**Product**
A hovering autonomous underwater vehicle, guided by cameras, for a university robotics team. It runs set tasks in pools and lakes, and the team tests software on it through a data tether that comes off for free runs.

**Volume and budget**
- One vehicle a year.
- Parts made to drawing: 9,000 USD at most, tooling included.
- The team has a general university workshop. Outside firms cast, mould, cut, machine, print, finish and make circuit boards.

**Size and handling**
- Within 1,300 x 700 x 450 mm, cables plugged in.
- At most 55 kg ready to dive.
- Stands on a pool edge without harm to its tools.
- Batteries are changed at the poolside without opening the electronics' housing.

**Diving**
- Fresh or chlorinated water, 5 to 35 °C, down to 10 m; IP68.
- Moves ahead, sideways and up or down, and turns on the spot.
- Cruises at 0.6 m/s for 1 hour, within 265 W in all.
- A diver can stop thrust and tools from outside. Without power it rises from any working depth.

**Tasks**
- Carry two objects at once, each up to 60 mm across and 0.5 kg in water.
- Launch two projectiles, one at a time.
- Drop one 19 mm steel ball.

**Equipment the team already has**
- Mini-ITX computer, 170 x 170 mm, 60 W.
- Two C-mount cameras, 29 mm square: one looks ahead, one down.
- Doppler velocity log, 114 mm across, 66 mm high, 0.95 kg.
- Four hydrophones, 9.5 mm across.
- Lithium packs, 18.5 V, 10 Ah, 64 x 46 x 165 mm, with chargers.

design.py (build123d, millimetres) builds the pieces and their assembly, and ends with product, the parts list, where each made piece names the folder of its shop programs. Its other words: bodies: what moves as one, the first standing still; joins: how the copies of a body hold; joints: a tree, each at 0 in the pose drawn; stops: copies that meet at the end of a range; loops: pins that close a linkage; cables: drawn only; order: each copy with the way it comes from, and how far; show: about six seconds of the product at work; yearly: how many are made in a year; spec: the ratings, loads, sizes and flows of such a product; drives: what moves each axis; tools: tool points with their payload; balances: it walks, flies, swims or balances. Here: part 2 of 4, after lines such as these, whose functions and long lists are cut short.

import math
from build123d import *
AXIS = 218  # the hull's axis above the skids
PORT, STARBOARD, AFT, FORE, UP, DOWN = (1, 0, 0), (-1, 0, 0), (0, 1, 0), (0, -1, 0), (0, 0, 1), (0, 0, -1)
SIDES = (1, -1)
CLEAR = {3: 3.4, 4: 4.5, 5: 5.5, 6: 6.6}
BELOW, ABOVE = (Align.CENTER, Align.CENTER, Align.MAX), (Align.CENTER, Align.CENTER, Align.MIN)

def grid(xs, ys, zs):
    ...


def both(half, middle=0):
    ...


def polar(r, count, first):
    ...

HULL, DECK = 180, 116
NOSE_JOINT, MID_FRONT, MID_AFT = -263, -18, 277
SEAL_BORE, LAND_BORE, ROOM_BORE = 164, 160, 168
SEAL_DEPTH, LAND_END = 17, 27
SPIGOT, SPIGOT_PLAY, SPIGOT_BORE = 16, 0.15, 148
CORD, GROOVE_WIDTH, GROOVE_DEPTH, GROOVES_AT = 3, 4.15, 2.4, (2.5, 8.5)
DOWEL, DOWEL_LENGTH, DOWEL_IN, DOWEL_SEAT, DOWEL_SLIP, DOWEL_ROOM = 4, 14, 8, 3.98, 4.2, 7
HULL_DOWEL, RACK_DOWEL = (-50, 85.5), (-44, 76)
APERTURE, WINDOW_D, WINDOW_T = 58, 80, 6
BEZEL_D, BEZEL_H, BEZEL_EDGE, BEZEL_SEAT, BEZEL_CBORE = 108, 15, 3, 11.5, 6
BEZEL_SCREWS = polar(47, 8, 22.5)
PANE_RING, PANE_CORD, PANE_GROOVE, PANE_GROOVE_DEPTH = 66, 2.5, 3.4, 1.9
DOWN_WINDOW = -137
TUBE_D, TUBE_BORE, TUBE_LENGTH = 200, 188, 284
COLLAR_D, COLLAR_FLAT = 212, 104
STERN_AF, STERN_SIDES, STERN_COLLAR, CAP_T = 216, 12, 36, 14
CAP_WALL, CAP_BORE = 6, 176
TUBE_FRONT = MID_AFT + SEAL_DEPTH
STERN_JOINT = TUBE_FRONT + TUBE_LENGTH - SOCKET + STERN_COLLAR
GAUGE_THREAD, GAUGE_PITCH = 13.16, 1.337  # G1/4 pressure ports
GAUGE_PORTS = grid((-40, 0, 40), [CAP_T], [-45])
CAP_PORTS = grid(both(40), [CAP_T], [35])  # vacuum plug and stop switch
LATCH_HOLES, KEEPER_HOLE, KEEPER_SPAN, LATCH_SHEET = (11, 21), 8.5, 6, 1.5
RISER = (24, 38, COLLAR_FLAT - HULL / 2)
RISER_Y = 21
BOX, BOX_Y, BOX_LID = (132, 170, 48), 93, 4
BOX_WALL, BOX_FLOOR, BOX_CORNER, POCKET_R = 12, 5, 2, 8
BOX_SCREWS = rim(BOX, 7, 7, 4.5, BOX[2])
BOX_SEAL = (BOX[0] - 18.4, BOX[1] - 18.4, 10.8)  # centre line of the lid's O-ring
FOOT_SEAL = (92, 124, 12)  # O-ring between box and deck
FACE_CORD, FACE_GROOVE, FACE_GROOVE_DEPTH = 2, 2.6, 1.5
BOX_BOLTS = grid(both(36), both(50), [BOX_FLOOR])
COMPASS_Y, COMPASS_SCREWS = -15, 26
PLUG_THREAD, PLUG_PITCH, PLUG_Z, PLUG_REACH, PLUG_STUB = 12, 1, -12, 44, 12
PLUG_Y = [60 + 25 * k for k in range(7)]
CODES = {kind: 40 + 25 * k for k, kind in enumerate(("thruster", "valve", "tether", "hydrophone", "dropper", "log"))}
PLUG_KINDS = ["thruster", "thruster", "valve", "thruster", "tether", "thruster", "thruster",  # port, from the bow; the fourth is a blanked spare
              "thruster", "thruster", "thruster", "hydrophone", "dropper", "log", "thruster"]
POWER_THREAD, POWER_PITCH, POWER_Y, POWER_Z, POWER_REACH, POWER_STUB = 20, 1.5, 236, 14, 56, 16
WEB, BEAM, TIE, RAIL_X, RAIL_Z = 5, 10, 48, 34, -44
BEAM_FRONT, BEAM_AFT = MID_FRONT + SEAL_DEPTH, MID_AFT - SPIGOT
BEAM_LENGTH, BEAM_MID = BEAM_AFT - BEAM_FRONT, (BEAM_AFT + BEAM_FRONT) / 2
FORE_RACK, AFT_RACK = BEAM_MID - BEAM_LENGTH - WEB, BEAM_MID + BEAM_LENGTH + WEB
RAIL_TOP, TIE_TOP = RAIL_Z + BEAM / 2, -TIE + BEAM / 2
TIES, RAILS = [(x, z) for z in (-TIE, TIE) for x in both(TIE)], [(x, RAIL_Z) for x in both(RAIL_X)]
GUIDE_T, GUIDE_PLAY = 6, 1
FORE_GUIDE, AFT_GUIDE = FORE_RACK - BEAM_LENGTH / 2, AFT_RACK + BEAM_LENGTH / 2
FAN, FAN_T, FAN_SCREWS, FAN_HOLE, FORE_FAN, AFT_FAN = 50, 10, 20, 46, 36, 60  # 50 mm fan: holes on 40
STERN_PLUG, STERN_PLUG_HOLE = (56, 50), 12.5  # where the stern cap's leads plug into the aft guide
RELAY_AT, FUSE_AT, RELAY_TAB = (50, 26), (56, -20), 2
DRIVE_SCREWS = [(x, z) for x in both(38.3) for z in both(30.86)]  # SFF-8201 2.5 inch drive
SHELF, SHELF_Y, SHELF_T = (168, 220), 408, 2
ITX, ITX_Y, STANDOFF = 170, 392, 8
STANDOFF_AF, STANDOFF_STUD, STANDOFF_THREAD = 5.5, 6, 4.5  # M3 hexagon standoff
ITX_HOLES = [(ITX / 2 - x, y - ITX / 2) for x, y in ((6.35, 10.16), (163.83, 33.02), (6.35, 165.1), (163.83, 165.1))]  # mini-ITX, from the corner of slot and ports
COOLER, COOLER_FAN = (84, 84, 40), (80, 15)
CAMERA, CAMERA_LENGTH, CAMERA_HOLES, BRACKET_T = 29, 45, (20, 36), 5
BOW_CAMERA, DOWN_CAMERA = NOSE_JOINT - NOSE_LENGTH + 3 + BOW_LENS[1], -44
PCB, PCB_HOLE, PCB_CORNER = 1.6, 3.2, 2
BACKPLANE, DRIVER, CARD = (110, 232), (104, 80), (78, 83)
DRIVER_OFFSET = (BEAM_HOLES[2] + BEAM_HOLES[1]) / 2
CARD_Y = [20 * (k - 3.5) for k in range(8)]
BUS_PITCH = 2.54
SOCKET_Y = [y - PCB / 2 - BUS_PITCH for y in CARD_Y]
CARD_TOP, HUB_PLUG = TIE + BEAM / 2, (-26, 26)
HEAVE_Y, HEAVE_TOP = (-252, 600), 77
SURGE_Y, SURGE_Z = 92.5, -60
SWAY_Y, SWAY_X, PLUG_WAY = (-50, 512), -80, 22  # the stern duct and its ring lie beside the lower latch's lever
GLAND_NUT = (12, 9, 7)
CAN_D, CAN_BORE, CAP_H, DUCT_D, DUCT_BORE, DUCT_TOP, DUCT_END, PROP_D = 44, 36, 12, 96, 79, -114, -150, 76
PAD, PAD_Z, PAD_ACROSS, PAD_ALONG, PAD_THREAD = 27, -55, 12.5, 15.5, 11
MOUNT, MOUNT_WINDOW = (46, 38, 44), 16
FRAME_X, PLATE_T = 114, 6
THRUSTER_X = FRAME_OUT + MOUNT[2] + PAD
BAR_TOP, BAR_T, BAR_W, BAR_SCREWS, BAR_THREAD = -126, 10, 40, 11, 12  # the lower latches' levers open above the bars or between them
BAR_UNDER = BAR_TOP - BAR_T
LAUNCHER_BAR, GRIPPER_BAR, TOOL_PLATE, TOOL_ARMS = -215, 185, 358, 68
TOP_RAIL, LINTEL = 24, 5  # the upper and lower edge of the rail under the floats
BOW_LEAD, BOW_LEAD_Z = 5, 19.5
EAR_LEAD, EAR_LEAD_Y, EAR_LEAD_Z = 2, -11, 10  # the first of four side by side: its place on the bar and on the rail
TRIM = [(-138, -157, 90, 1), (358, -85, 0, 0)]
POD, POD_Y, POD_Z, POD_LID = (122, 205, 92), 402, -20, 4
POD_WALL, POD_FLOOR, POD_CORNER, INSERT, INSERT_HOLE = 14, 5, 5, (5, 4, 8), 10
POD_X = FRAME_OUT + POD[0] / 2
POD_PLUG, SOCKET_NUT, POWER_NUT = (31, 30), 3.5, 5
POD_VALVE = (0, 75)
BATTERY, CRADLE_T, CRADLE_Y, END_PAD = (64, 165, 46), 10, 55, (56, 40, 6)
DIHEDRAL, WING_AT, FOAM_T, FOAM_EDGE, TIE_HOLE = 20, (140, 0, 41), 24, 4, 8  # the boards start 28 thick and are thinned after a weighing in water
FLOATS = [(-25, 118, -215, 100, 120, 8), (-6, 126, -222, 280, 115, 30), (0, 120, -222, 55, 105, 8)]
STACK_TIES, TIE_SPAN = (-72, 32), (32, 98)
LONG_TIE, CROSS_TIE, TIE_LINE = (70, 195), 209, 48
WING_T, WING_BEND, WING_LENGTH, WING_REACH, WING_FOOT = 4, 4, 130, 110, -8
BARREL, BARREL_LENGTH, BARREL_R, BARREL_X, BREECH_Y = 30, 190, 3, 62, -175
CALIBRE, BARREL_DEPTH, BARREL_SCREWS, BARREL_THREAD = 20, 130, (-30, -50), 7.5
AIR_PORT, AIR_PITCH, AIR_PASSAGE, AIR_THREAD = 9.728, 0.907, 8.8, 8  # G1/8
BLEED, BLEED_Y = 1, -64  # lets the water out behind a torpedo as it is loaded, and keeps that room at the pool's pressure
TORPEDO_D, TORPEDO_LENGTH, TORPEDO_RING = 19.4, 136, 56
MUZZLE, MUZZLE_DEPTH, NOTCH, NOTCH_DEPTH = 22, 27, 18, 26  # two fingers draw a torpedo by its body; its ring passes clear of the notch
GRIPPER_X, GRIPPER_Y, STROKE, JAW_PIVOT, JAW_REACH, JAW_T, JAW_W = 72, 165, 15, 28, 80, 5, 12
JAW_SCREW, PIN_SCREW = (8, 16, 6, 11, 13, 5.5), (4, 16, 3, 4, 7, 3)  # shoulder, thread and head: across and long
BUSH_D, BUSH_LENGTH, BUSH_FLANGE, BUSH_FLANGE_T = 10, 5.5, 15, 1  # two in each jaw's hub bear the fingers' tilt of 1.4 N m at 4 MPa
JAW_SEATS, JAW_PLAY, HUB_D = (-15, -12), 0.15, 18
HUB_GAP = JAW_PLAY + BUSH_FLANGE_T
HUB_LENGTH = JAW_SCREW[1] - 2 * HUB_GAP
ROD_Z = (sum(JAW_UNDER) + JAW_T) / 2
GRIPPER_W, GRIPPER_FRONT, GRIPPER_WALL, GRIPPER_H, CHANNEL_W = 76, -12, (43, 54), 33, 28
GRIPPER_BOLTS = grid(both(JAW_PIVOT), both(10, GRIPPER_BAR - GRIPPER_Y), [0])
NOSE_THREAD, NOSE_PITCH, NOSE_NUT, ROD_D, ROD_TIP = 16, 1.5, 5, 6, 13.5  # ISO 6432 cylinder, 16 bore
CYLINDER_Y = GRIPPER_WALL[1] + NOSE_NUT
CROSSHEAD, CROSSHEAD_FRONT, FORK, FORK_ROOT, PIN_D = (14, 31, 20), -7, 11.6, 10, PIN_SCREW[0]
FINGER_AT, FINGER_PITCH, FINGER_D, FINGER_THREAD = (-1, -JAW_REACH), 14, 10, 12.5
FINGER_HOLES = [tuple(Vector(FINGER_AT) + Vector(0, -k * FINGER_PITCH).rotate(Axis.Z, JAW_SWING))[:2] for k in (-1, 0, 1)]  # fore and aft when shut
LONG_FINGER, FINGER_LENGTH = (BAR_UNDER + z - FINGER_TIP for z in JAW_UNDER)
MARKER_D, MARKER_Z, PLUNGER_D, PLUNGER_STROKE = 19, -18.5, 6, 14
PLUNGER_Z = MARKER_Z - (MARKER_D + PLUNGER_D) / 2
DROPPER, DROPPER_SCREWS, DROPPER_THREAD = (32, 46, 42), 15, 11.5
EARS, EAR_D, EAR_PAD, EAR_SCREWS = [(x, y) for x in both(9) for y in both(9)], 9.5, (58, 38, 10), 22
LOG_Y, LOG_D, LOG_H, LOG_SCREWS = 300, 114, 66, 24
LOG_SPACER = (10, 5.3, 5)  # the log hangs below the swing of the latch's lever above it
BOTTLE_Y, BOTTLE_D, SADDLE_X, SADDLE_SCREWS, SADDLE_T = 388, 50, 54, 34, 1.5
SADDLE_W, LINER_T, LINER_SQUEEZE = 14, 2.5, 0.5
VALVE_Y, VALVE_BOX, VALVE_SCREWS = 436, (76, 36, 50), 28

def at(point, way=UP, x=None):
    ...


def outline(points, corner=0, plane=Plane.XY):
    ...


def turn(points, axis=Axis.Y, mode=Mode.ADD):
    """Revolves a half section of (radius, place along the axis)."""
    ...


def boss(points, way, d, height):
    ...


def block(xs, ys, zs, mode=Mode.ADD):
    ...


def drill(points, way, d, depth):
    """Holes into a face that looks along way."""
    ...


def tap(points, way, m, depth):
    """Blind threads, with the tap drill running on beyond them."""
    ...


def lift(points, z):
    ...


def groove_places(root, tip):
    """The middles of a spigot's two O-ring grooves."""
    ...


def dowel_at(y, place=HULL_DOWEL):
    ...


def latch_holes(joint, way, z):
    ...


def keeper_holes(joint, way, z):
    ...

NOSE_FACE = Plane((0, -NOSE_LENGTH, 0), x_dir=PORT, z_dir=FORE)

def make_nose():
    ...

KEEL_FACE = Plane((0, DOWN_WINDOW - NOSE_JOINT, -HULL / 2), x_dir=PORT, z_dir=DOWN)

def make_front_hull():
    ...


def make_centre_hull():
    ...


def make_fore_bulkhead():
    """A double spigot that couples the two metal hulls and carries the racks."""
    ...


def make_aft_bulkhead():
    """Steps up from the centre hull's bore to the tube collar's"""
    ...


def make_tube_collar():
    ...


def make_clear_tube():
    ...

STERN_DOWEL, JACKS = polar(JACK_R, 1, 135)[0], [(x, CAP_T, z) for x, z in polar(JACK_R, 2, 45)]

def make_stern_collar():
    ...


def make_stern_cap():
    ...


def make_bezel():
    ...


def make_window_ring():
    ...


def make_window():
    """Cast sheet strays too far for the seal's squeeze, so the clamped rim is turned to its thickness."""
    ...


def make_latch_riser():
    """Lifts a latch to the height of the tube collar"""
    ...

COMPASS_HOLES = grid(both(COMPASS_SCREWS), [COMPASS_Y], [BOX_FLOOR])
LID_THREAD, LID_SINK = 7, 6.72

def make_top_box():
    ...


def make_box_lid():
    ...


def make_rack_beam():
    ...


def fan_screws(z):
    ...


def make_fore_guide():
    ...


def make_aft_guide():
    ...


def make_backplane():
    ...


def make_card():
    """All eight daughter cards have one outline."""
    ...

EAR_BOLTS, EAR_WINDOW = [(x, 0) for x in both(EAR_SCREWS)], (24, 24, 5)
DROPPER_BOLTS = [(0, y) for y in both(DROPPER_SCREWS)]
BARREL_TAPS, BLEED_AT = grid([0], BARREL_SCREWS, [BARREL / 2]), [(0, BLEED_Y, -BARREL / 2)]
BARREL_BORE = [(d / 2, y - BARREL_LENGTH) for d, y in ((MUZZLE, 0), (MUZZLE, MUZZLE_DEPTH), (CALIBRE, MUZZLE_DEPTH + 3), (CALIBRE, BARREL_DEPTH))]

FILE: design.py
def make_barrel():
    """The origin is the middle of the breech's back face."""
    with BuildPart() as barrel:
        with BuildSketch(Plane.XZ):
            RectangleRounded(BARREL, BARREL, BARREL_R)
        extrude(amount=BARREL_LENGTH)
        turn([(0, -BARREL_LENGTH), *BARREL_BORE, (0, BARREL_BORE[-1][1])], mode=Mode.SUBTRACT)
        with BuildSketch(Plane.YZ), Locations((-BARREL_LENGTH, 0)):
            SlotOverall(2 * NOTCH_DEPTH, NOTCH)
        extrude(amount=BARREL, both=True, mode=Mode.SUBTRACT)
        drill([(0, 0, 0)], AFT, AIR_PASSAGE, BARREL_LENGTH)
        drill([(0, 0, 0)], AFT, AIR_PORT, AIR_THREAD)
        drill(BLEED_AT, DOWN, BLEED, BARREL / 2)
        tap(BARREL_TAPS, UP, 4, BARREL_THREAD)
    return barrel.part


def make_torpedo():
    """Its tail is the origin. Solid nylon weighs what the water does; the fins lie within the calibre."""
    r, shoulder = TORPEDO_D / 2, TORPEDO_LENGTH - 14
    with BuildPart() as torpedo:
        with BuildSketch(Plane.XZ):
            with BuildLine():
                Polyline((0, TORPEDO_LENGTH), (0, 0), (3, 0), (r, 50), (r, TORPEDO_RING - 1.3), (8.5, TORPEDO_RING - 1.3), (8.5, TORPEDO_RING + 1.3), (r, TORPEDO_RING + 1.3), (r, shoulder))
                EllipticalCenterArc((0, shoulder), r, TORPEDO_LENGTH - shoulder, start_angle=0, arc_size=90)
            make_face()
        revolve(axis=Axis.Z)
        for plane in (Plane.XZ, Plane.YZ):
            extrude(outline([(0.2 - r, 0), (r - 0.2, 0), (r - 0.2, 18), (6, 34), (-6, 34), (0.2 - r, 18)], plane=plane), 0.8, both=True)
    return torpedo.part


CHANNEL_R, PIVOT_HOLES = 6.5, grid(both(JAW_PIVOT), [0], [0])


def make_gripper_body():
    """Its top is z = 0."""
    with BuildPart() as body:
        block(both(GRIPPER_W / 2), (GRIPPER_FRONT, GRIPPER_WALL[1]), (0, -GRIPPER_H))
        for s, seat in zip(SIDES, JAW_SEATS):
            block((0, -s * GRIPPER_W / 2), (GRIPPER_FRONT, GRIPPER_WALL[0]), (seat, -GRIPPER_H), Mode.SUBTRACT)
        with BuildSketch(), Locations((0, GRIPPER_WALL[0])):
            RectangleRounded(CHANNEL_W, GRIPPER_W, CHANNEL_R, align=(Align.CENTER, Align.MAX))
        extrude(amount=-GRIPPER_H, mode=Mode.SUBTRACT)
        drill(GRIPPER_BOLTS, UP, 4, GRIPPER_H)
        drill(PIVOT_HOLES, UP, JAW_SCREW[2], GRIPPER_H)
        drill([(0, GRIPPER_WALL[1], ROD_Z)], AFT, NOSE_THREAD, GRIPPER_WALL[1] - GRIPPER_WALL[0])
    return body.part


JAW_SLOT = (-JAW_PIVOT + 0.5, -JAW_PIVOT - 1.5)


def make_jaw():
    """A bell crank on a long hub about the origin. The upper jaw has fingers in its outer holes, and the lower jaw's one closes between them."""
    with BuildPart() as jaw:
        with BuildSketch() as plan:
            for end in ((JAW_SLOT[1], 0), FINGER_HOLES[0]):
                SlotCenterPoint(Vector(end) / 2, end, JAW_W)
            SlotCenterPoint(*FINGER_HOLES[1:], JAW_W)
            SlotCenterPoint((sum(JAW_SLOT) / 2, 0), (JAW_SLOT[1], 0), PIN_D + 0.1, mode=Mode.SUBTRACT)
        extrude(amount=JAW_T)
        boss([(0, 0, 0)], UP, HUB_D, HUB_LENGTH)
        drill([(0, 0, HUB_LENGTH)], UP, BUSH_D, HUB_LENGTH)
        drill(lift(FINGER_HOLES, JAW_T), UP, CLEAR[4], JAW_T)
    return jaw.part


CROSSHEAD_BACK = CROSSHEAD_FRONT + CROSSHEAD[1]


def make_crosshead():
    """A fork on the cylinder's rod."""
    with BuildPart() as fork:
        block(both(CROSSHEAD[0] / 2), (CROSSHEAD_FRONT, CROSSHEAD_BACK), both(CROSSHEAD[2] / 2))
        block(both(CROSSHEAD[0]), (CROSSHEAD_FRONT, FORK_ROOT), both(FORK / 2), Mode.SUBTRACT)
        drill([(0, 0, -CROSSHEAD[2] / 2)], DOWN, PIN_D, CROSSHEAD[2] / 2)
        drill([(0, 0, CROSSHEAD[2] / 2)], UP, 3, CROSSHEAD[2] / 2)
        drill([(0, CROSSHEAD_BACK, 0)], AFT, ROD_D, CROSSHEAD_BACK - FORK_ROOT)
    return fork.part


def make_finger(length=FINGER_LENGTH):
    """A post that hangs from a jaw's tip"""
    with BuildPart() as finger:
        Cylinder(FINGER_D / 2, length, align=BELOW)
        chamfer(finger.edges().filter_by(GeomType.CIRCLE).sort_by(Axis.Z)[0], 1)
        tap([(0, 0, 0)], UP, 4, FINGER_THREAD)
    return finger.part


def make_long_finger():
    return make_finger(LONG_FINGER)


SOLENOID_AT, SOLENOID_NOSE = [(0, DROPPER[1] / 2, PLUNGER_Z)], 8
CHUTE, VENT_AT, VENT, DROPPER_CORNER = (MARKER_D + 1, DROPPER[2] + MARKER_Z + MARKER_D / 2 + 0.5), [(DROPPER[0] / 2, 0, MARKER_Z + 4)], 6, 4


def make_dropper():
    """A chute for the marker ball, with a vent across its upper end"""
    with BuildPart() as dropper:
        with BuildSketch():
            RectangleRounded(*DROPPER[:2], DROPPER_CORNER)
        extrude(amount=-DROPPER[2])
        drill([(0, 0, -DROPPER[2])], DOWN, *CHUTE)
        drill(VENT_AT, PORT, VENT, DROPPER[0])
        drill(SOLENOID_AT, AFT, PLUG_THREAD, DROPPER[1] / 2)
        tap(lift(DROPPER_BOLTS, 0), UP, 4, DROPPER_THREAD)
    return dropper.part


def make_hydrophone_pad():
    """Rubber that grips the four hydrophones and keeps the frame's noise from them"""
    with BuildPart() as pad:
        with BuildSketch():
            RectangleRounded(*EAR_PAD[:2], 6)
        extrude(amount=EAR_PAD[2])
        drill(lift(EARS, EAR_PAD[2]), UP, EAR_D - 0.5, EAR_PAD[2])
        drill(lift(EAR_BOLTS, EAR_PAD[2]), UP, 7.5, EAR_PAD[2])
    return pad.part


# Bought parts

HEADS = {"ISO4762": {3: (5.5, 3, 2.5), 4: (7, 4, 3), 5: (8.5, 5, 4), 6: (10, 6, 5)}, "ISO7380": {3: (5.7, 1.65, 2), 4: (7.6, 2.2, 2.5), 5: (9.5, 2.75, 3), 6: (10.5, 3.3, 4)}, "ISO10642": {3: (LID_SINK, 0, 2)}}
SCREWS = {  # all stainless A4; those that go into metal have a locking patch
    "Bezel screw": ("ISO4762", 3, 16), "Latch screw": ("ISO7380", 3, 6), "Keeper screw": ("ISO7380", 3, 6), "Riser screw": ("ISO7380", 3, 20),
    "Box screw": ("ISO4762", 4, 12), "Lid screw": ("ISO10642", 3, 10), "Compass screw": ("ISO4762", 3, 6), "Beam screw": ("ISO4762", 4, 16),
    "Board screw": ("ISO4762", 3, 8), "Bracket screw": ("ISO4762", 3, 10), "Arm screw": ("ISO4762", 3, 12), "Fan screw": ("ISO4762", 3, 16), "Shelf screw": ("ISO7380", 3, 8),
    "Computer screw": ("ISO4762", 3, 5), "Thruster screw": ("ISO4762", 4, 50), "Mount screw": ("ISO4762", 5, 16), "Hanger screw": ("ISO7380", 4, 20), "Hull screw": ("ISO4762", 6, 40),
    "Frame screw": ("ISO7380", 5, 16), "Pod screw": ("ISO4762", 6, 130), "Trim screw": ("ISO7380", 6, 25), "Skid screw": ("ISO7380", 6, 40), "Pod lid screw": ("ISO7380", 4, 12), "Wing screw": ("ISO7380", 5, 10),
    "Barrel screw": ("ISO7380", 4, 16), "Pad screw": ("ISO7380", 4, 20), "Finger screw": ("ISO7380", 4, 16), "Log screw": ("ISO7380", 5, 25), "Saddle screw": ("ISO7380", 4, 10)}


def hexagon(plane, across, height, mode=Mode.ADD):
    with BuildSketch(plane) as sketch:
        RegularPolygon(across / 2, 6, major_radius=False)
    extrude(sketch.sketch, height, mode=mode)


def make_screw(standard, m, length):
    d, h, key = HEADS[standard][m]
    head = {"ISO4762": [(m / 2, 0), (d / 2, 0), (d / 2, 0.9 * h), (0.45 * d, h)], "ISO7380": [(m / 2, 0), (d / 2, 0), (d / 2, 0.2 * h), (0.4 * d, 0.7 * h), (0.27 * d, h)], "ISO10642": [(m / 2, (m - d) / 2), (d / 2, 0)]}
    with BuildPart() as screw:
        turn([(0, -length), (0.39 * m, -length), (m / 2, 0.12 * m - length), *head[standard], (0, h)], Axis.Z)
        hexagon(Plane.XY.offset(h), key, -0.35 * m, Mode.SUBTRACT)
    return screw.part


def make_o_ring(bore, cord):
    with BuildPart() as ring:
        Torus((bore + cord) / 2, cord / 2)
    return ring.part


def make_face_seal(seal):
    """An O-ring as it lies in a rectangular groove; z = 0 is the grooved face."""
    with BuildPart() as ring:
        with BuildSketch(Plane.XY.offset(FACE_CORD / 2 - FACE_GROOVE_DEPTH), mode=Mode.PRIVATE) as track:
            RectangleRounded(*seal)
        path = track.sketch.wire()
        with BuildSketch(Plane(path @ 0, z_dir=path % 0)):
            Circle(FACE_CORD / 2)
        sweep(path=path)
    return ring.part


def make_sleeve(outside, bore, length):
    with BuildPart() as sleeve:
        Cylinder(outside / 2, length, align=ABOVE)
        Hole(bore / 2)
    return sleeve.part


def make_standoff():
    """The origin is the face of its shoulder."""
    height = STANDOFF - SHELF_T
    with BuildPart() as standoff:
        hexagon(Plane.XY, STANDOFF_AF, height)
        boss([(0, 0, 0)], DOWN, 3, STANDOFF_STUD)
        drill([(0, 0, height)], UP, 3, STANDOFF_THREAD)
    return standoff.part


def make_dowel():
    with BuildPart() as dowel:
        Cylinder(DOWEL / 2, DOWEL_LENGTH, align=ABOVE)
        chamfer(dowel.edges().filter_by(GeomType.CIRCLE), 0.4)
    return dowel.part


def make_insert():
    with BuildPart() as insert:
        Cylinder(INSERT[0] / 2, INSERT[2], align=BELOW)
        Hole(INSERT[1] / 2)
    return insert.part


def make_lock_nut():
    with BuildPart() as nut:
        hexagon(Plane.XY, 10, 5.2)
        turn([(0, 5.2), (4.7, 5.2), (4, 7), (0, 7)], Axis.Z)
        Hole(3)
    return nut.part


def make_latch():
    """Base, lever and draw hook, shut past centre. The joint is y = 0."""
    t = LATCH_SHEET
    with BuildPart() as latch:
        block(both(9), (3, 36), (0, t))
        extrude(outline([(27, 9), (52, 9), (60, 10.2), (60, 11.5), (52, 10.3), (27, 10.3)], plane=Plane.YZ), 13, both=True)
        block(both(10), (-4.5, 26), (7, 8.5))
        block(both(10), (-4.5, -3), (3, 8.5))
        for s in SIDES:
            block((s * 7.5, s * 9), (26.5, 36), (0, 8))
            block((s * 9.4, s * 11), (10, 47), (3.5, 8.5))
            block((s * 11.7, s * 13), (27, 52), (2.5, 10.3))
        boss([(-13.6, 31, 5), (-13.6, 43, 5.5)], PORT, 3, 27.2)
        block(both(3.5), (7, 24.5), (7, 8.5), Mode.SUBTRACT)
        drill(latch_holes(0, 1, t), UP, CLEAR[3], t)
    return latch.part


def make_keeper():
    with BuildPart() as keeper:
        block(both(10), (-12.5, -1.5), (0, LATCH_SHEET))
        block(both(10), (-3, -1.5), (0, 6.8))
        drill(keeper_holes(0, -1, LATCH_SHEET), UP, CLEAR[3], LATCH_SHEET)
    return keeper.part


PORT_SEAL, PORT_SEAL_DEPTH = (14, 1.5), 1.1


def port_fitting(thread, length):
    """The hexagon, seal groove and thread of a fitting that screws through a wall."""
    hexagon(Plane.XY, 20, 5)
    turn([(7, 0), (9.1, 0), (9.1, PORT_SEAL_DEPTH), (7, PORT_SEAL_DEPTH)], Axis.Z, Mode.SUBTRACT)
    boss([(0, 0, 0)], DOWN, thread, length)


def keys(r, play, zs, angles, mode=Mode.ADD):
    """A socket's keys on its nose of radius r, or the ways for them in a plug."""
    with Locations(*[Pos(0, 0, zs[0]) * Rot(0, 0, angle) for angle in angles]):
        Box(r + 0.8 + play, 2 * (1 + play), zs[1] - zs[0], align=(Align.MIN, Align.CENTER, Align.MIN), mode=mode)


def make_socket(kind):
    with BuildPart() as socket:
        port_fitting(PLUG_THREAD, 8)
        boss([(0, 0, 0)], DOWN, 9, PLUG_STUB)
        boss([(0, 0, 0)], UP, 14, 16)
        keys(7, 0, (5, 16), (0, CODES[kind]))
    return socket.part


def make_plug(kind=None):
    with BuildPart() as plug:
        turn([(7, 6), (9.5, 6), (9.5, 22), (7, 24), (7, 34), (5, PLUG_REACH), (0, PLUG_REACH), (0, 16), (7, 16)], Axis.Z)
        keys(7, 0.1, (6, 16), (0, CODES[kind]) if kind else (0,), Mode.SUBTRACT)
    return plug.part


POWER_SEAL, POWER_HEXAGON, POWER_LENGTH, POWER_NOSE = (22, 2), (30, 6), 11, (24, 24)


def make_power_socket():
    """Two 5 mm contacts for 60 A, whose leads leave the stub side by side; the contacts are left off"""
    r = POWER_SEAL[0] / 2
    with BuildPart() as socket:
        hexagon(Plane.XY, *POWER_HEXAGON)
        boss([(0, 0, 0)], UP, *POWER_NOSE)
        turn([(r, 0), (r + FACE_GROOVE, 0), (r + FACE_GROOVE, FACE_GROOVE_DEPTH), (r, FACE_GROOVE_DEPTH)], Axis.Z, Mode.SUBTRACT)
        boss([(0, 0, 0)], DOWN, POWER_THREAD, POWER_LENGTH)
        boss([(0, 0, 0)], DOWN, 17, POWER_STUB)
        keys(POWER_NOSE[0] / 2, 0, (POWER_HEXAGON[1], POWER_NOSE[1]), [0])
    return socket.part


def power_plug_body(*tail):
    r, mouth, floor = POWER_NOSE[0] / 2, POWER_HEXAGON[1] + 1, POWER_NOSE[1]
    turn([(r, mouth), (16, mouth), (16, 29), (r, 32), *tail, (0, tail[-1][1]), (0, floor), (r, floor)], Axis.Z)
    keys(r, 0.1, (mouth, floor), [0], Mode.SUBTRACT)


def make_power_plug():
    with BuildPart() as plug:
        power_plug_body((12, 44), (8, POWER_REACH))
    return plug.part


ELBOW_Z, ELBOW_REACH = 40, 30


def make_angled_plug():
    with BuildPart() as plug:
        power_plug_body((12, 48), (9, 51))
        boss([(0, 0, ELBOW_Z)], PORT, 15, ELBOW_REACH)
    return plug.part


PANEL_THREAD = GUIDE_T + 5


def make_stern_socket():
    with BuildPart() as socket:
        hexagon(Plane.XY, 17, 5)
        boss([(0, 0, 0)], DOWN, PLUG_THREAD, PANEL_THREAD)
        boss([(0, 0, 0)], UP, 14, 16)
        keys(7, 0, (5, 16), [0])
    return socket.part


GAUGE_LENGTH = 42


def make_pressure_transducer():
    with BuildPart() as gauge:
        port_fitting(GAUGE_THREAD, 9)
        boss([(0, 0, 5)], UP, 19, GAUGE_LENGTH - 5)
        drill([(0, 0, -9)], DOWN, 3, 8)
    return gauge.part


def make_vacuum_plug():
    with BuildPart() as plug:
        port_fitting(PLUG_THREAD, 8)
        turn([(0, 5), (6, 5), (6, 9), (8, 9), (8, 17), (7, 18), (0, 18)], Axis.Z)
    return plug.part


def make_relief_valve():
    """Its spring and poppet lie under the cap"""
    with BuildPart() as valve:
        port_fitting(PLUG_THREAD, 8)
        turn([(0, 5), (8, 5), (8, 12), (7, 13), (0, 13)], Axis.Z)
        drill([(0, 0, -8)], DOWN, 5, 12)
        for s in SIDES:
            drill([(s * 8, 0, 9)], (s, 0, 0), 3, 4)
    return valve.part


def make_stop_switch():
    with BuildPart() as switch:
        port_fitting(PLUG_THREAD, PLUG_STUB)
        turn([(0, 5), (9, 5), (9, 16), (5, 18), (5, 30), (0, 30)], Axis.Z)
        boss([(-22, 0, 30)], PORT, 12, 44)
    return switch.part


PAD_HOLES = grid([PAD], both(PAD_ACROSS), both(PAD_ALONG, PAD_Z))
CAN_END, CONE_END, SHAFT_D, BEARING, GLAND_END = -96, -116, 6, (19, 6), 30
BEARINGS_AT, BAIL_D, BAIL_END = (-CAP_H - BEARING[1], CAN_END), 3, -84
MAGNETS, SHAFT_SEAL = (-84, -40), (14, 5)


def make_thruster_case():
    """Can, mounting pad, struts and duct. The cap's top is z = 0, and the pad faces +x."""
    r = CAN_D / 2
    with BuildPart() as case:
        turn([(0, -CAP_H), (r, -CAP_H), (r, CAN_END), (11, CONE_END), (0, CONE_END)], Axis.Z)
        block((0, PAD), both(MOUNT[1] / 2 - 2), both(MOUNT[0] / 2 - 1, PAD_Z))
        block(both(4), both(r + BAIL_D + 1), (BAIL_END, BAIL_END - 7))
        with BuildSketch(Plane.XZ):
            with BuildLine():
                ThreePointArc((DUCT_BORE / 2 + 1.5, DUCT_TOP - 3), (DUCT_D / 2 - 3.5, DUCT_TOP), (DUCT_D / 2, DUCT_TOP - 4))
                Polyline((DUCT_D / 2, DUCT_TOP - 4), (DUCT_D / 2 - 4, DUCT_END), (DUCT_BORE / 2 + 1, DUCT_END), (DUCT_BORE / 2, DUCT_END + 12), (DUCT_BORE / 2, DUCT_TOP - 10), (DUCT_BORE / 2 + 1.5, DUCT_TOP - 3))
            make_face()
        revolve(axis=Axis.Z)
        for k in range(4):
            extrude(outline([(12, CAN_END), (r - 1, CAN_END), (44, DUCT_TOP - 2), (44, DUCT_TOP - 8), (36, DUCT_TOP - 7), (12, CONE_END + 4)], plane=Plane.XZ.rotated((0, 0, 45 + 90 * k))), 2, both=True)
        drill([(0, 0, -CAP_H)], UP, CAN_BORE, -CAP_H - CAN_END - BEARING[1])
        drill([(0, 0, -CAP_H)], UP, BEARING[0], -CAP_H - CAN_END)
        drill([(0, 0, 0)], UP, SHAFT_D + 2, -CONE_END)
        drill([(0, 0, CONE_END)], DOWN, *SHAFT_SEAL)
        drill(PAD_HOLES, PORT, 4, PAD_THREAD)
    return case.part


def make_thruster_cap():
    """It carries the upper bearing, the brushes and the cable's gland."""
    r = CAN_D / 2
    with BuildPart() as cap:
        turn([(0, 0), (r - 2, 0), (r, -2), (r, -CAP_H), (CAN_BORE / 2, -CAP_H), (CAN_BORE / 2, -22), (BEARING[0] / 2, -22), (BEARING[0] / 2, -CAP_H), (0, -CAP_H)], Axis.Z)
        boss([(0, 0, -CAP_H / 2)], PORT, GLAND_NUT[1], GLAND_END)
        for s in SIDES:
            block((s * 10, s * 16), both(3), (-22, -33))
            block((s * 7.1, s * 16), both(2.5), (-27, -32))
    return cap.part


def make_thruster_bail():
    side, top = (CAN_D + BAIL_D) / 2 + 0.1, BAIL_D / 2 + 0.02
    with BuildPart() as bail:
        with BuildLine(Plane.YZ):
            FilletPolyline((-side, BAIL_END), (-side, top), (side, top), (side, BAIL_END), radius=4.5)
        with BuildSketch(Plane((0, -side, BAIL_END))):
            Circle(BAIL_D / 2)
        sweep()
    return bail.part


def make_armature():
    r = SHAFT_D / 2
    with BuildPart() as armature:
        turn([(0, -CAP_H - 0.5), (r, -CAP_H - 0.5), (r, -24), (7, -24), (7, -35), (11, -37), (13.5, -42), (13.5, -82), (11, -87), (4.5, -88), (4.5, CAN_END + BEARING[1]), (r, CAN_END + BEARING[1]), (r, -138), (0, -138)], Axis.Z)
    return armature.part


def make_propeller():
    """Two blades of 60 mm pitch."""
    with BuildPart() as propeller:
        turn([(0, -138), (SHAFT_D / 2, -138), (SHAFT_D / 2, CONE_END - 1), (10, CONE_END - 1), (9, -141), (5, -147), (0, -148)], Axis.Z)
        for s in SIDES:
            for r, chord in ((7, 15), (18, 24), (29, 27), (PROP_D / 2 - 1.5, 17)):
                with BuildSketch(Plane((s * r, 0, -133), x_dir=(0, s, 0), z_dir=(s, 0, 0))):
                    SlotOverall(chord, 1.8, rotation=math.degrees(math.atan2(60, 2 * math.pi * r)))
            loft()
    return propeller.part


CAMERA_TAPS, C_MOUNT = grid([0], [-CAMERA / 2], [-z for z in CAMERA_HOLES]), 25.4


def make_camera():
    """It looks along +z from z = 0."""
    with BuildPart() as camera:
        Box(CAMERA, CAMERA, CAMERA_LENGTH, align=BELOW)
        chamfer(camera.edges().filter_by(Axis.Z), 1.5)
        drill([(0, 0, 0)], UP, C_MOUNT, 8)
        drill(CAMERA_TAPS, FORE, 3, 6)
    return camera.part


def make_lens(d, length):
    with BuildPart() as lens:
        turn([(0, -4), (C_MOUNT / 2, -4), (C_MOUNT / 2, 0), (14, 0), (14, length - 16), (d / 2, length - 12), (d / 2, length), (d / 2 - 2, length), (d / 2 - 3, length - 3), (0, length - 1)], Axis.Z)
    return lens.part


def make_card_socket():
    """Its solder tails, which go through the backplane, are left off"""
    with BuildPart() as socket:
        Box(10 * BUS_PITCH, 2 * BUS_PITCH, 8.5, align=ABOVE)
        with Locations((0, 0, 1.5)), GridLocations(BUS_PITCH, BUS_PITCH, 10, 2):
            Box(1.1, 1.1, 7, align=ABOVE, mode=Mode.SUBTRACT)
    return socket.part


def make_computer():
    """Mini-ITX board with memory, sockets and the stack of rear ports."""
    with BuildPart() as computer:
        Box(ITX, ITX, PCB, align=ABOVE)
        block((-74, 68), (-ITX / 2, -ITX / 2 + 24), (0, 28))
        for y in (54, 64):
            block(both(66), (y, y + 5), (0, 32))
        block((-20, 32), (73, 83), (0, 14))
        block((68, 76), (-35, 50), (0, 12))
        drill(lift(ITX_HOLES, PCB), UP, 3.96, PCB)
    return computer.part


def make_cooler():
    with BuildPart() as cooler:
        Box(*COOLER, align=ABOVE)
        with Locations((0, 0, 7)), GridLocations(6, 0, 13, 1):
            Box(4, *COOLER[1:], align=ABOVE, mode=Mode.SUBTRACT)
    return cooler.part


def make_drive():
    with BuildPart() as drive:
        Box(100, 69.85, 7, align=ABOVE)
        drill(lift(DRIVE_SCREWS, 0), DOWN, 3, 5)
    return drive.part


def make_fan(size=FAN, thick=FAN_T):
    with BuildPart() as fan:
        with BuildSketch():
            RectangleRounded(size, size, 4)
            Circle(size / 2 - 1.5, mode=Mode.SUBTRACT)
            Circle(0.22 * size)
            with PolarLocations(0.34 * size, 7):
                Rectangle(0.34 * size, 1.5, rotation=25)
        extrude(amount=thick)
        drill(grid(both(size / 2 - 5), both(size / 2 - 5), [thick]), UP, CLEAR[3], thick)
    return fan.part


RELAY = 28


def make_stop_relay():
    """The origin is the hole of its tab."""
    with BuildPart() as relay:
        block(both(RELAY / 2), (7, 7 + RELAY), (0, RELAY))
        block(both(7), (-6, 8), (0, RELAY_TAB))
        drill([(0, 0, RELAY_TAB)], UP, CLEAR[3], RELAY_TAB)
    return relay.part


FUSE = (28, 12, 12)

def make_sense_fuse():
    """The origin is the hole of its tab."""
    with BuildPart() as holder:
        block((-6, -6 - FUSE[0]), both(FUSE[1] / 2), (0, FUSE[2]))
        block((-7, 5), both(5), (0, RELAY_TAB))
        drill([(0, 0, RELAY_TAB)], UP, CLEAR[3], RELAY_TAB)
    return holder.part


def make_attitude_sensor():
    with BuildPart() as sensor:
        Box(42, 42, 20, align=ABOVE)
        Box(2 * COMPASS_SCREWS + 9, 16, 2, align=ABOVE)
        drill(grid(both(COMPASS_SCREWS), [0], [2]), UP, CLEAR[3], 2)
    return sensor.part


def make_battery():
    with BuildPart() as battery:
        Box(*BATTERY)
        fillet(battery.edges().filter_by(Axis.Y), 3)
    return battery.part


TIE_STRAP = (4.8, 1.3)


def make_cable_tie(loop):
    """A strap drawn tight round the loop of (along, up); its head lies on the first corner."""
    width, t = TIE_STRAP
    with BuildPart() as tie:
        with BuildSketch(Plane.XZ):
            add(outline(loop))
            offset(amount=t)
            add(outline(loop), mode=Mode.SUBTRACT)
        extrude(amount=width / 2, both=True)
        block((loop[0][0] - 2, loop[0][0] + 7), both(4), (loop[0][1], loop[0][1] + 6))
    return tie.part


TIE_BITE = 3.5
STACK_LOOP = [(TIE_SPAN[0] + TIE_BITE, 3 * FOAM_T), (TIE_SPAN[0] + TIE_BITE, -WING_T), (TIE_SPAN[1] - TIE_BITE, -WING_T), (TIE_SPAN[1] - TIE_BITE, 3 * FOAM_T)]
LONG_LOOP = [(-LONG_TIE[1] + TIE_BITE, 2 * FOAM_T), (-LONG_TIE[1] + TIE_BITE, FOAM_T), (-FLOATS[0][3], 0), (-LONG_TIE[0] - TIE_BITE, 0), (-LONG_TIE[0] - TIE_BITE, 2 * FOAM_T)]
CROSS_LOOP = [(TIE_BITE - TIE_LINE, 2 * FOAM_T), (TIE_BITE - TIE_LINE, FOAM_T), (-FLOATS[1][0], FOAM_T), (-FLOATS[1][0], 2 * FOAM_T)]
RAIL_LOOP = [(-PLATE_T, 0), (-PLATE_T, LINTEL - TOP_RAIL), (0, LINTEL - TOP_RAIL), *((BOW_LEAD, LINTEL - z) for z in both(1.5, BOW_LEAD_Z)), (0, 0)]
BAR_LOOP = [(EAR_LEAD_Y - 3.5 * EAR_LEAD, EAR_LEAD), (-BAR_W / 2, 0), (-BAR_W / 2, -BAR_T), (BAR_W / 2, -BAR_T), (BAR_W / 2, 0), (EAR_LEAD_Y, EAR_LEAD)]
CYLINDER_LENGTH, CYLINDER_PORTS, PISTON, PISTON_T = 76, (12, 64), 38, 12
PORT_SEAT, PORT_DEPTH = 9, 5  # the cylinder's M5 ports, each in a flat
CYLINDER_TAPS = [(0, -PORT_SEAT, -z) for z in CYLINDER_PORTS]
THROTTLE_STUD, THROTTLE_Z, THROTTLE_REACH, THROTTLE_TURNS = 3.5, 8, 18, (0, 20)  # the front one is swivelled outward, so that its tube passes the rear one


def make_air_cylinder():
    """Its shoulder is z = 0, the rod comes out toward +z, and the ports face -y."""
    with BuildPart() as cylinder:
        turn([(0, -CYLINDER_LENGTH), (10, -CYLINDER_LENGTH), (10, -56), (8.7, -56), (8.7, -20), (10, -20), (10, 0), (NOSE_THREAD / 2, 0), (NOSE_THREAD / 2, 16), (0, 16)], Axis.Z)
        drill([(x, y - 1, z) for x, y, z in CYLINDER_TAPS], FORE, 10, 1)
        drill(CYLINDER_TAPS, FORE, 5, PORT_DEPTH)
        drill([(0, 0, 16)], UP, ROD_D + 0.06, 16 + PISTON)
        drill([(0, 0, (PISTON_T + STROKE) / 2 - PISTON)], UP, 16.06, PISTON_T + STROKE)
    return cylinder.part


def make_throttle_valve():
    """Air enters the cylinder freely and leaves past a needle, which a nut locks. Its tube leaves toward +x; needle and seals are left undrawn"""
    with BuildPart() as valve:
        boss([(0, 0, 0)], DOWN, 5, THROTTLE_STUD)
        boss([(0, 0, 0)], UP, 9.6, 14)
        hexagon(Plane.XY.offset(14), 8, 3)
        hexagon(Plane.XY.offset(17), 7, 2)
        boss([(0, 0, 19)], UP, 5, 6)
        boss([(0, 0, THROTTLE_Z)], PORT, 9, THROTTLE_REACH)
        drill([(THROTTLE_REACH, 0, THROTTLE_Z)], PORT, 2.5, THROTTLE_REACH + 2)
        drill([(0, 0, -THROTTLE_STUD)], DOWN, 2, THROTTLE_STUD + THROTTLE_Z)
    return valve.part


ROD_OUT = CYLINDER_Y - ROD_TIP


def make_piston_rod():
    with BuildPart() as rod:
        boss([(0, 0, -PISTON - PISTON_T / 2)], UP, 16, PISTON_T)
        boss([(0, 0, -PISTON)], UP, ROD_D, PISTON + ROD_OUT)
    return rod.part


def make_shoulder_screw(d, shoulder, m, length, head, height):
    """The origin is the face of its shoulder."""
    r, top = d / 2 - 0.02, shoulder + height
    with BuildPart() as screw:
        turn([(0, -length), (m / 2, -length), (m / 2, 0), (r, 0), (r, shoulder), (head / 2, shoulder), (head / 2, top), (0, top)], Axis.Z)
        hexagon(Plane.XY.offset(top), d / 2, -height / 2, Mode.SUBTRACT)
    return screw.part


def make_jaw_bush():
    """The origin is the back of its flange."""
    with BuildPart() as bush:
        boss([(0, 0, 0)], UP, BUSH_FLANGE, BUSH_FLANGE_T)
        boss([(0, 0, BUSH_FLANGE_T)], DOWN, BUSH_D, BUSH_LENGTH)
        Hole((JAW_SCREW[0] + 0.04) / 2)
    return bush.part


def make_nut(thread, across, height):
    with BuildPart() as nut:
        hexagon(Plane.XY, across, height)
        Hole(thread / 2)
    return nut.part


SOLENOID, PLUNGER_IN, PLUNGER_OUT, TAIL_D, KNOB_AT = (20, 52), 30, DROPPER[1] / 2 + 3, 3, 58


def make_solenoid():
    with BuildPart() as solenoid:
        boss([(0, 0, 0)], UP, *SOLENOID)
        boss([(0, 0, 0)], DOWN, PLUG_THREAD, SOLENOID_NOSE)
        drill([(0, 0, -SOLENOID_NOSE)], DOWN, PLUNGER_D + 0.1, SOLENOID_NOSE + PLUNGER_IN)
        drill([(0, 0, PLUNGER_IN - 6)], DOWN, 10.1, 6 + PLUNGER_STROKE)
        drill([(0, 0, SOLENOID[1])], UP, TAIL_D + 0.1, SOLENOID[1])
    return solenoid.part


def make_plunger():
    """Its knob draws it by hand, to load the marker with the power off."""
    with BuildPart() as plunger:
        boss([(0, 0, PLUNGER_IN)], DOWN, PLUNGER_D, PLUNGER_IN + PLUNGER_OUT)
        boss([(0, 0, PLUNGER_IN)], DOWN, 10, 6)
        boss([(0, 0, PLUNGER_IN)], UP, TAIL_D, KNOB_AT - PLUNGER_IN)
        boss([(0, 0, KNOB_AT)], UP, 16, 5)
    return plunger.part


def make_marker():
    with BuildPart() as ball:
        Sphere(MARKER_D / 2)
    return ball.part


def make_hydrophone():
    with BuildPart() as hydrophone:
        Cylinder(EAR_D / 2, 50, align=BELOW)
        fillet(hydrophone.edges().filter_by(GeomType.CIRCLE).sort_by(Axis.Z)[0], 4)
    return hydrophone.part


LOG_TAPS, LOG_GLAND = grid(both(LOG_SCREWS), both(LOG_SCREWS), [0]), (-20, 44, BAR_T)


def make_velocity_log():
    """Four transducers look down and outward."""
    with BuildPart() as log:
        turn([(0, 0), (LOG_D / 2, 0), (LOG_D / 2, 22 - LOG_H), (12, -LOG_H), (0, -LOG_H)], Axis.Z)
        for x, y in polar(1, 4, 45):
            drill([(35 * x, 35 * y, 8 - LOG_H)], (0.49 * x, 0.49 * y, -1), 38, 4)
        boss([LOG_GLAND], DOWN, GLAND_NUT[1], BAR_T)
        drill(LOG_TAPS, UP, 5, 12)
    return log.part


REGULATOR = (26, 74, 104)


def make_air_bottle():
    r, (d, neck, end) = BOTTLE_D / 2, REGULATOR
    with BuildPart() as bottle:
        turn([(0, -84), (r, -84), (r, neck), (d / 2, neck), (d / 2, end), (0, end)], Axis.Z)
        fillet(bottle.edges().filter_by(GeomType.CIRCLE).filter_by(lambda e: e.radius > r - 1), 11)
    return bottle.part


def make_saddle():
    """A band clamp; its feet lie on z = 0 and draw the bottle up against it."""
    r = BOTTLE_D / 2
    inside = r + LINER_T - LINER_SQUEEZE
    with BuildPart() as saddle:
        with BuildSketch(Plane.YZ):
            for size, mode in ((inside + SADDLE_T, Mode.ADD), (inside, Mode.SUBTRACT)):
                if mode == Mode.SUBTRACT:
                    Rectangle(2 * SADDLE_SCREWS + 12, SADDLE_T, align=(Align.CENTER, Align.MAX))
                Rectangle(2 * size, r, align=(Align.CENTER, Align.MAX), mode=mode)
                with Locations((0, -r)):
                    Circle(size, mode=mode)
            Rectangle(4 * r, r, align=(Align.CENTER, Align.MIN), mode=Mode.SUBTRACT)
        extrude(amount=SADDLE_W / 2, both=True)
        drill(grid([0], both(SADDLE_SCREWS), [0]), UP, CLEAR[4], SADDLE_T)
    return saddle.part


def make_saddle_liner():
    bore = BOTTLE_D / 2 - LINER_SQUEEZE
    with BuildPart() as liner:
        with BuildSketch(Plane.YZ), Locations((0, -BOTTLE_D / 2)):
            Circle(bore + LINER_T)
            Circle(bore, mode=Mode.SUBTRACT)
            Rectangle(2 * BOTTLE_D, BOTTLE_D, align=(Align.CENTER, Align.MIN), mode=Mode.SUBTRACT)
        extrude(amount=SADDLE_W / 2, both=True)
    return liner.part


VALVE_TAPS, VALVE_PORTS, VALVE_GLAND = grid(both(VALVE_SCREWS), [0], [0]), (10, 20, 30), (VALVE_BOX[0] / 2 + BAR_T, 8, -34)


def make_valve_box():
    with BuildPart() as box:
        Box(*VALVE_BOX[:2], VALVE_BOX[2] - 6, align=BELOW)
        fillet(box.edges().filter_by(Axis.Z), 4)
        boss([(x, 0, -VALVE_BOX[2]) for far in VALVE_PORTS for x in both(far)], UP, 8, 8)
        boss([VALVE_GLAND], STARBOARD, GLAND_NUT[1], BAR_T)
        for d, length in ((20, 12), (6, 17)):  # the launchers' regulator and its setting screw
            boss([(-VALVE_BOX[0] / 2, 0, -24)], STARBOARD, d, length)
        drill(VALVE_TAPS, UP, 4, 12)
    return box.part


FITTING = 24


def make_air_fitting():
    """A non-return valve: it keeps the water of a fired barrel out of the line. Its poppet and spring lie in the hexagon"""
    with BuildPart() as fitting:
        hexagon(Plane.XY, 13, 16)
        boss([(0, 0, 0)], UP, 9, FITTING)
        boss([(0, 0, 0)], DOWN, AIR_PORT, 6)
        drill([(0, 0, FITTING)], UP, 2.5, FITTING + 6)
    return fitting.part


# Where things stand, from the hull's axis

def on(frame, points, way=UP):
    return [frame * at(p, way) for p in points]


HOME = Pos(0, 0, AXIS)
TURNED_OVER = Rot(0, 180, 0)
SEAL_Y = [joint + y for joint, tip in ((NOSE_JOINT, SPIGOT), (MID_FRONT, -SPIGOT), (MID_FRONT, SEAL_DEPTH), (MID_AFT, -SPIGOT), (MID_AFT, SPIGOT), (STERN_JOINT, -SPIGOT)) for y in groove_places(0, tip)]
WINDOWS = [HOME * Pos(0, NOSE_JOINT, 0) * face.location for face in (NOSE_FACE, KEEL_FACE)]
JOINTS = [(NOSE_JOINT, 1, HULL / 2), (MID_FRONT, -1, HULL / 2), (STERN_JOINT, -1, STERN_AF / 2), (MID_AFT, -1, COLLAR_FLAT)]
LATCHES = [HOME * at((0, y, s * z), (0, 0, s), (way * s, 0, 0)) for y, way, z in JOINTS for s in SIDES]
TOP_BOX = HOME * Pos(0, BOX_Y, HULL / 2)
STERN = HOME * Pos(0, STERN_JOINT, 0)
PODS = [HOME * Pos(s * POD_X, POD_Y, POD_Z) * Rot(0, 0, 90 - 90 * s) for s in SIDES]
POD_TOP = POD_Z + POD[2] + POD_LID
POD_LEAD = (POD_X + POD_PLUG[0], POD_Y + POD_PLUG[1])
SOCKETS = [HOME * at((s * HULL / 2, y, PLUG_Z), (s, 0, 0), UP) for s in SIDES for y in PLUG_Y]
CODED = {kind: [place for place, its in zip(SOCKETS, PLUG_KINDS) if its == kind] for kind in CODES}
POWER_SOCKETS = [HOME * at((s * HULL / 2, POWER_Y, POWER_Z), (s, 0, 0), UP) for s in SIDES] + [HOME * at((s * POD_LEAD[0], POD_LEAD[1], POD_TOP), UP, (s, -1, 0)) for s in SIDES]
RELIEFS = on(HOME, [(s * (POD_X + POD_VALVE[0]), POD_Y + POD_VALVE[1], POD_TOP) for s in SIDES])
DOWELS = [HOME * at(p, way) * Pos(0, 0, -DOWEL_IN) for y, place, way in (
    (MID_FRONT, HULL_DOWEL, FORE), (MID_AFT, HULL_DOWEL, AFT), (MID_AFT, RACK_DOWEL, AFT), (NOSE_JOINT, HULL_DOWEL, FORE), (STERN_JOINT, STERN_DOWEL, AFT)) for p in dowel_at(y, place)]
GAUGES, CAP_FITTINGS = on(STERN * Pos(0, -CAP_WALL, 0), GAUGE_PORTS, FORE), [STERN * at(p, AFT, PORT) for p in CAP_PORTS]
BEAMS = [(x, FORE_RACK, z) for x, z in RAILS] + [(x, BEAM_MID, z) for x, z in TIES] + [(x, AFT_RACK, z) for x, z in RAILS]
FORE_DISC, AFT_DISC = HOME * at((0, FORE_GUIDE, 0), FORE, PORT), HOME * at((0, AFT_GUIDE + GUIDE_T, 0), FORE, PORT)
FANS = [FORE_DISC * Pos(0, FORE_FAN, GUIDE_T), AFT_DISC * Pos(0, AFT_FAN, 0) * TURNED_OVER]
STERN_SOCKET = AFT_DISC * at((*STERN_PLUG, 0), DOWN, PORT)
MOTHER = HOME * Pos(0, BEAM_MID, TIE_TOP)
COMBS = [MOTHER * Rot(0, 0, 90 - 90 * s) * Pos(TIE, 0, PCB) for s in SIDES]
CARDS = [HOME * at((0, BEAM_MID + y + PCB / 2, CARD_TOP - CARD[1] / 2), FORE, PORT) for y in CARD_Y]
DRIVERS = [HOME * Pos(0, FORE_RACK + s * DRIVER_OFFSET, RAIL_TOP) * Rot(0, 0, 90 - 90 * s) for s in SIDES]
CAMERAS = [HOME * at((0, BOW_CAMERA, 0), FORE, PORT), HOME * at((0, DOWN_WINDOW, DOWN_CAMERA), DOWN, PORT)]
TRAY = HOME * Pos(0, SHELF_Y, RAIL_TOP)
COMPUTER = HOME * Pos(0, ITX_Y, RAIL_TOP + STANDOFF)
SWAY_Z = BAR_UNDER - PAD
THRUSTER_PLACES = {  # the can's top, the way that it points, and the way to its mount
    **{f"{side} {end} heave": ((s * THRUSTER_X, y, HEAVE_TOP), UP, (-s, 0, 0)) for s, side in zip(SIDES, ("port", "starboard")) for y, end in zip(HEAVE_Y, ("bow", "stern"))},
    **{f"{side} surge": ((s * THRUSTER_X, SURGE_Y, SURGE_Z), FORE, (-s, 0, 0)) for s, side in zip(SIDES, ("port", "starboard"))},
    **{f"{end} sway": ((s * SWAY_X, y, SWAY_Z), (-s, 0, 0), UP) for s, y, end in zip(SIDES, SWAY_Y, ("bow", "stern"))}}
THRUSTERS = [HOME * at(*place) for place in THRUSTER_PLACES.values()]
MOUNTS = [t * at((PAD, 0, PAD_Z), PORT, UP) for t in THRUSTERS[:6]]
LAUNCHER_RAIL, GRIPPER_RAIL, TOOL_RAIL = (HOME * Pos(0, y, BAR_UNDER) for y in (LAUNCHER_BAR, GRIPPER_BAR, TOOL_PLATE))
SWAY_RAILS = [HOME * Pos(0, y, BAR_UNDER) * Rot(0, 0, 90 - 90 * s) for s, y in zip(SIDES, SWAY_Y)]
BARREL_Z = BAR_UNDER - BARREL / 2
BARRELS = [HOME * Pos(s * BARREL_X, BREECH_Y, BARREL_Z) for s in SIDES]
TORPEDOES = [b * at((0, BARREL_DEPTH - BARREL_LENGTH, 0), FORE, PORT) for b in BARRELS]
GRIPPERS = [HOME * Pos(s * GRIPPER_X, GRIPPER_Y, BAR_UNDER) for s in SIDES]
CYLINDERS = [g * at((0, CYLINDER_Y, ROD_Z), FORE, PORT) for g in GRIPPERS]
THROTTLES = [c * at(p, FORE, DOWN) * Rot(0, 0, s * angle) for c, s in zip(CYLINDERS, SIDES) for p, angle in zip(CYLINDER_TAPS, THROTTLE_TURNS[::-1])]
PIVOTS = [g * Pos(-s * JAW_PIVOT, 0, seat) for g in GRIPPERS for s, seat in zip(SIDES, JAW_SEATS)]
JAWS = [p * Pos(0, 0, -HUB_GAP) * (Pos(0, 0, -HUB_LENGTH) if k % 2 else TURNED_OVER) for k, p in enumerate(PIVOTS)]
FINGERS = [j * Pos(*FINGER_AT, 0) for j in JAWS[1::2]]
LONG_FINGERS = [j * Pos(x, y, JAW_T) * TURNED_OVER for j in JAWS[::2] for x, y in FINGER_HOLES[::2]]
SLEEVES = [f * Pos(0, 0, 2 - length) for places, length in ((FINGERS, FINGER_LENGTH), (LONG_FINGERS, LONG_FINGER)) for f in places]
LOG_TOP = HOME * Pos(0, LOG_Y, BAR_UNDER - LOG_SPACER[2])
CHUTE_BLOCK = GRIPPER_RAIL * Rot(0, 0, 180)
LATCH_PIN = CHUTE_BLOCK * at(SOLENOID_AT[0], AFT)
STACKS = [(HOME * at((s * FRAME_X, y, z), (-s, 0, 0), AFT) * Rot(0, 0, angle), count) for s in SIDES for y, z, angle, count in TRIM if count]
WINGS = [HOME * Rot(0, 0, 90 - 90 * s) * Pos(WING_AT) * Rot(0, -DIHEDRAL, 0) for s in SIDES]


def float_places(layer):
    return [WINGS[0] * Pos(0, 0, layer * FOAM_T), WINGS[1] * Rot(180, 0, 0) * Pos(0, 0, -(layer + 1) * FOAM_T)]


def side_screws(holes, x):
    """Screws from outside through both side plates, port first."""
    return [HOME * at((s * x, y, z), (s, 0, 0)) for s in SIDES for y, z in holes]


if __name__ == "__main__":
    screw = {name: make_screw(*size) for name, size in SCREWS.items()}

    def many(piece, places):
        return [place * piece for place in places]

    def fasten(name, *places):
        return many(screw[name], [p for some in places for p in some])

    card = make_card()
    assembly = Compound(children=[
        HOME * Pos(0, MID_FRONT, 0) * make_centre_hull(),  # Centre hull-1
        HOME * Pos(0, NOSE_JOINT, 0) * make_front_hull(),  # Front hull-1
        HOME * Pos(0, NOSE_JOINT, 0) * make_nose(),  # Nose-1
        HOME * Pos(0, MID_FRONT, 0) * make_fore_bulkhead(),  # Fore bulkhead-1
        HOME * Pos(0, MID_AFT, 0) * make_aft_bulkhead(),  # Aft bulkhead-1
        HOME * Pos(0, MID_AFT, 0) * make_tube_collar(),  # Tube collar-1
        HOME * Pos(0, TUBE_FRONT, 0) * make_clear_tube(),  # Clear tube-1
        STERN * Rot(0, 0, 180) * make_stern_collar(),  # Stern collar-1
        STERN * make_stern_cap(),  # Stern cap-1
        *many(make_dowel(), DOWELS),  # Dowel
        *many(make_o_ring(SEAL_BORE - 5, CORD), on(HOME, grid([0], SEAL_Y[:8], [0]), AFT)),  # Hull seal
        *many(make_o_ring(TUBE_BORE - 5, CORD), on(HOME, grid([0], SEAL_Y[8:], [0]), AFT)),  # Tube seal
        *many(make_o_ring(PANE_RING, PANE_CORD), [w * Pos(0, 0, PANE_CORD / 2 - PANE_GROOVE_DEPTH) for w in WINDOWS]),  # Window seal
        *many(make_window(), WINDOWS),  # Window
        *many(make_window_ring(), [w * Pos(0, 0, WINDOW_T) for w in WINDOWS]),  # Window ring
        *many(make_bezel(), WINDOWS),  # Bezel
        *fasten("Bezel screw", *(on(w, lift(BEZEL_SCREWS, BEZEL_SEAT)) for w in WINDOWS)),  # Bezel screw
        *many(make_latch(), LATCHES),  # Latch
        *many(make_keeper(), LATCHES),  # Keeper
        *many(make_latch_riser(), [l * Pos(0, RISER_Y, -RISER[2]) for l in LATCHES[6:]]),  # Latch riser
        *fasten("Latch screw", *(on(l, latch_holes(0, 1, LATCH_SHEET)) for l in LATCHES[:6])),  # Latch screw
        *fasten("Riser screw", *(on(l, latch_holes(0, 1, LATCH_SHEET)) for l in LATCHES[6:])),  # Riser screw
        *fasten("Keeper screw", *(on(l, keeper_holes(0, -1, LATCH_SHEET)) for l in LATCHES)),  # Keeper screw
        TOP_BOX * make_top_box(),  # Top box-1
        TOP_BOX * TURNED_OVER * make_face_seal(FOOT_SEAL),  # Box foot seal-1
        TOP_BOX * Pos(0, 0, BOX[2]) * make_face_seal(BOX_SEAL),  # Box lid seal-1
        TOP_BOX * Pos(0, 0, BOX[2]) * make_box_lid(),  # Box lid-1
        *fasten("Box screw", on(TOP_BOX, BOX_BOLTS)),  # Box screw
        *fasten("Lid screw", on(TOP_BOX, lift(BOX_SCREWS, BOX[2] + BOX_LID))),  # Lid screw
        TOP_BOX * Pos(0, COMPASS_Y, BOX_FLOOR) * make_attitude_sensor(),  # Attitude sensor-1
        *fasten("Compass screw", on(TOP_BOX, lift(COMPASS_HOLES, BOX_FLOOR + 2))),  # Compass screw
        *many(make_socket("thruster"), CODED["thruster"]),  # Socket
        *many(make_plug("thruster"), CODED["thruster"]),  # Plug
        CODED["valve"][0] * make_socket("valve"),  # Valve socket-1
        CODED["valve"][0] * make_plug("valve"),  # Valve plug-1
        CODED["tether"][0] * make_socket("tether"),  # Tether socket-1
        CODED["tether"][0] * make_plug("tether"),  # Tether plug-1
        CODED["hydrophone"][0] * make_socket("hydrophone"),  # Hydrophone socket-1
        CODED["hydrophone"][0] * make_plug("hydrophone"),  # Hydrophone plug-1
        CODED["dropper"][0] * make_socket("dropper"),  # Dropper socket-1
        CODED["dropper"][0] * make_plug("dropper"),  # Dropper plug-1
        CODED["log"][0] * make_socket("log"),  # Log socket-1
        CODED["log"][0] * make_plug("log"),  # Log plug-1
        *many(make_power_socket(), POWER_SOCKETS),  # Power socket
        *many(make_o_ring(*POWER_SEAL), [p * Pos(0, 0, FACE_GROOVE_DEPTH - POWER_SEAL[1] / 2) for p in POWER_SOCKETS]),  # Power seal
        *many(make_nut(POWER_THREAD, 26, POWER_NUT), [p * at((0, 0, -POD_LID), DOWN) for p in POWER_SOCKETS[2:]]),  # Power nut
        *many(make_power_plug(), POWER_SOCKETS[:2]),  # Power plug
        *many(make_angled_plug(), POWER_SOCKETS[2:]),  # Angled plug
        *many(make_relief_valve(), RELIEFS),  # Relief valve
        STERN_SOCKET * make_stern_socket(),  # Stern socket-1
        STERN_SOCKET * make_plug(),  # Stern plug-1
        *many(make_nut(PLUG_THREAD, 15, SOCKET_NUT), [p * at((0, 0, -POD_LID), DOWN) for p in RELIEFS] + on(STERN_SOCKET, [(0, 0, -GUIDE_T)], DOWN)),  # Socket nut
        *many(make_pressure_transducer(), GAUGES),  # Pressure transducer
        CAP_FITTINGS[0] * make_stop_switch(),  # Stop switch-1
        CAP_FITTINGS[1] * make_vacuum_plug(),  # Vacuum plug-1
        *many(make_o_ring(*PORT_SEAL), [p * Pos(0, 0, PORT_SEAL_DEPTH - PORT_SEAL[1] / 2) for p in SOCKETS + GAUGES + CAP_FITTINGS + RELIEFS]),  # Port seal
        *many(make_rack_beam(), [HOME * Pos(p) for p in BEAMS]),  # Rack beam
        *fasten("Beam screw", on(HOME, [(x, BEAM_FRONT, z) for x, z in RAILS], AFT), on(HOME, [(x, BEAM_FRONT - WEB, z) for x, z in TIES], FORE), on(FORE_DISC, lift(RAILS, GUIDE_T))),  # Beam screw
        *fasten("Beam screw", on(HOME, [(x, BEAM_AFT, z) for x, z in RAILS], FORE), on(HOME, [(x, BEAM_AFT + WEB, z) for x, z in TIES], AFT), on(AFT_DISC, lift(RAILS, 0), DOWN)),  # Beam screw
        FORE_DISC * make_fore_guide(),  # Fore guide-1
        AFT_DISC * make_aft_guide(),  # Aft guide-1
        *many(make_fan(), FANS),  # Fan
        *fasten("Fan screw", *(on(f, lift(fan_screws(0), FAN_T)) for f in FANS)),  # Fan screw
        FORE_DISC * at((*RELAY_AT, 0), DOWN, PORT) * make_stop_relay(),  # Stop relay-1
        FORE_DISC * at((*FUSE_AT, 0), DOWN, PORT) * make_sense_fuse(),  # Sense fuse-1
        MOTHER * make_backplane(),  # Backplane-1
        *many(make_card_socket(), on(MOTHER, grid([0], SOCKET_Y, [PCB]))),  # Card socket
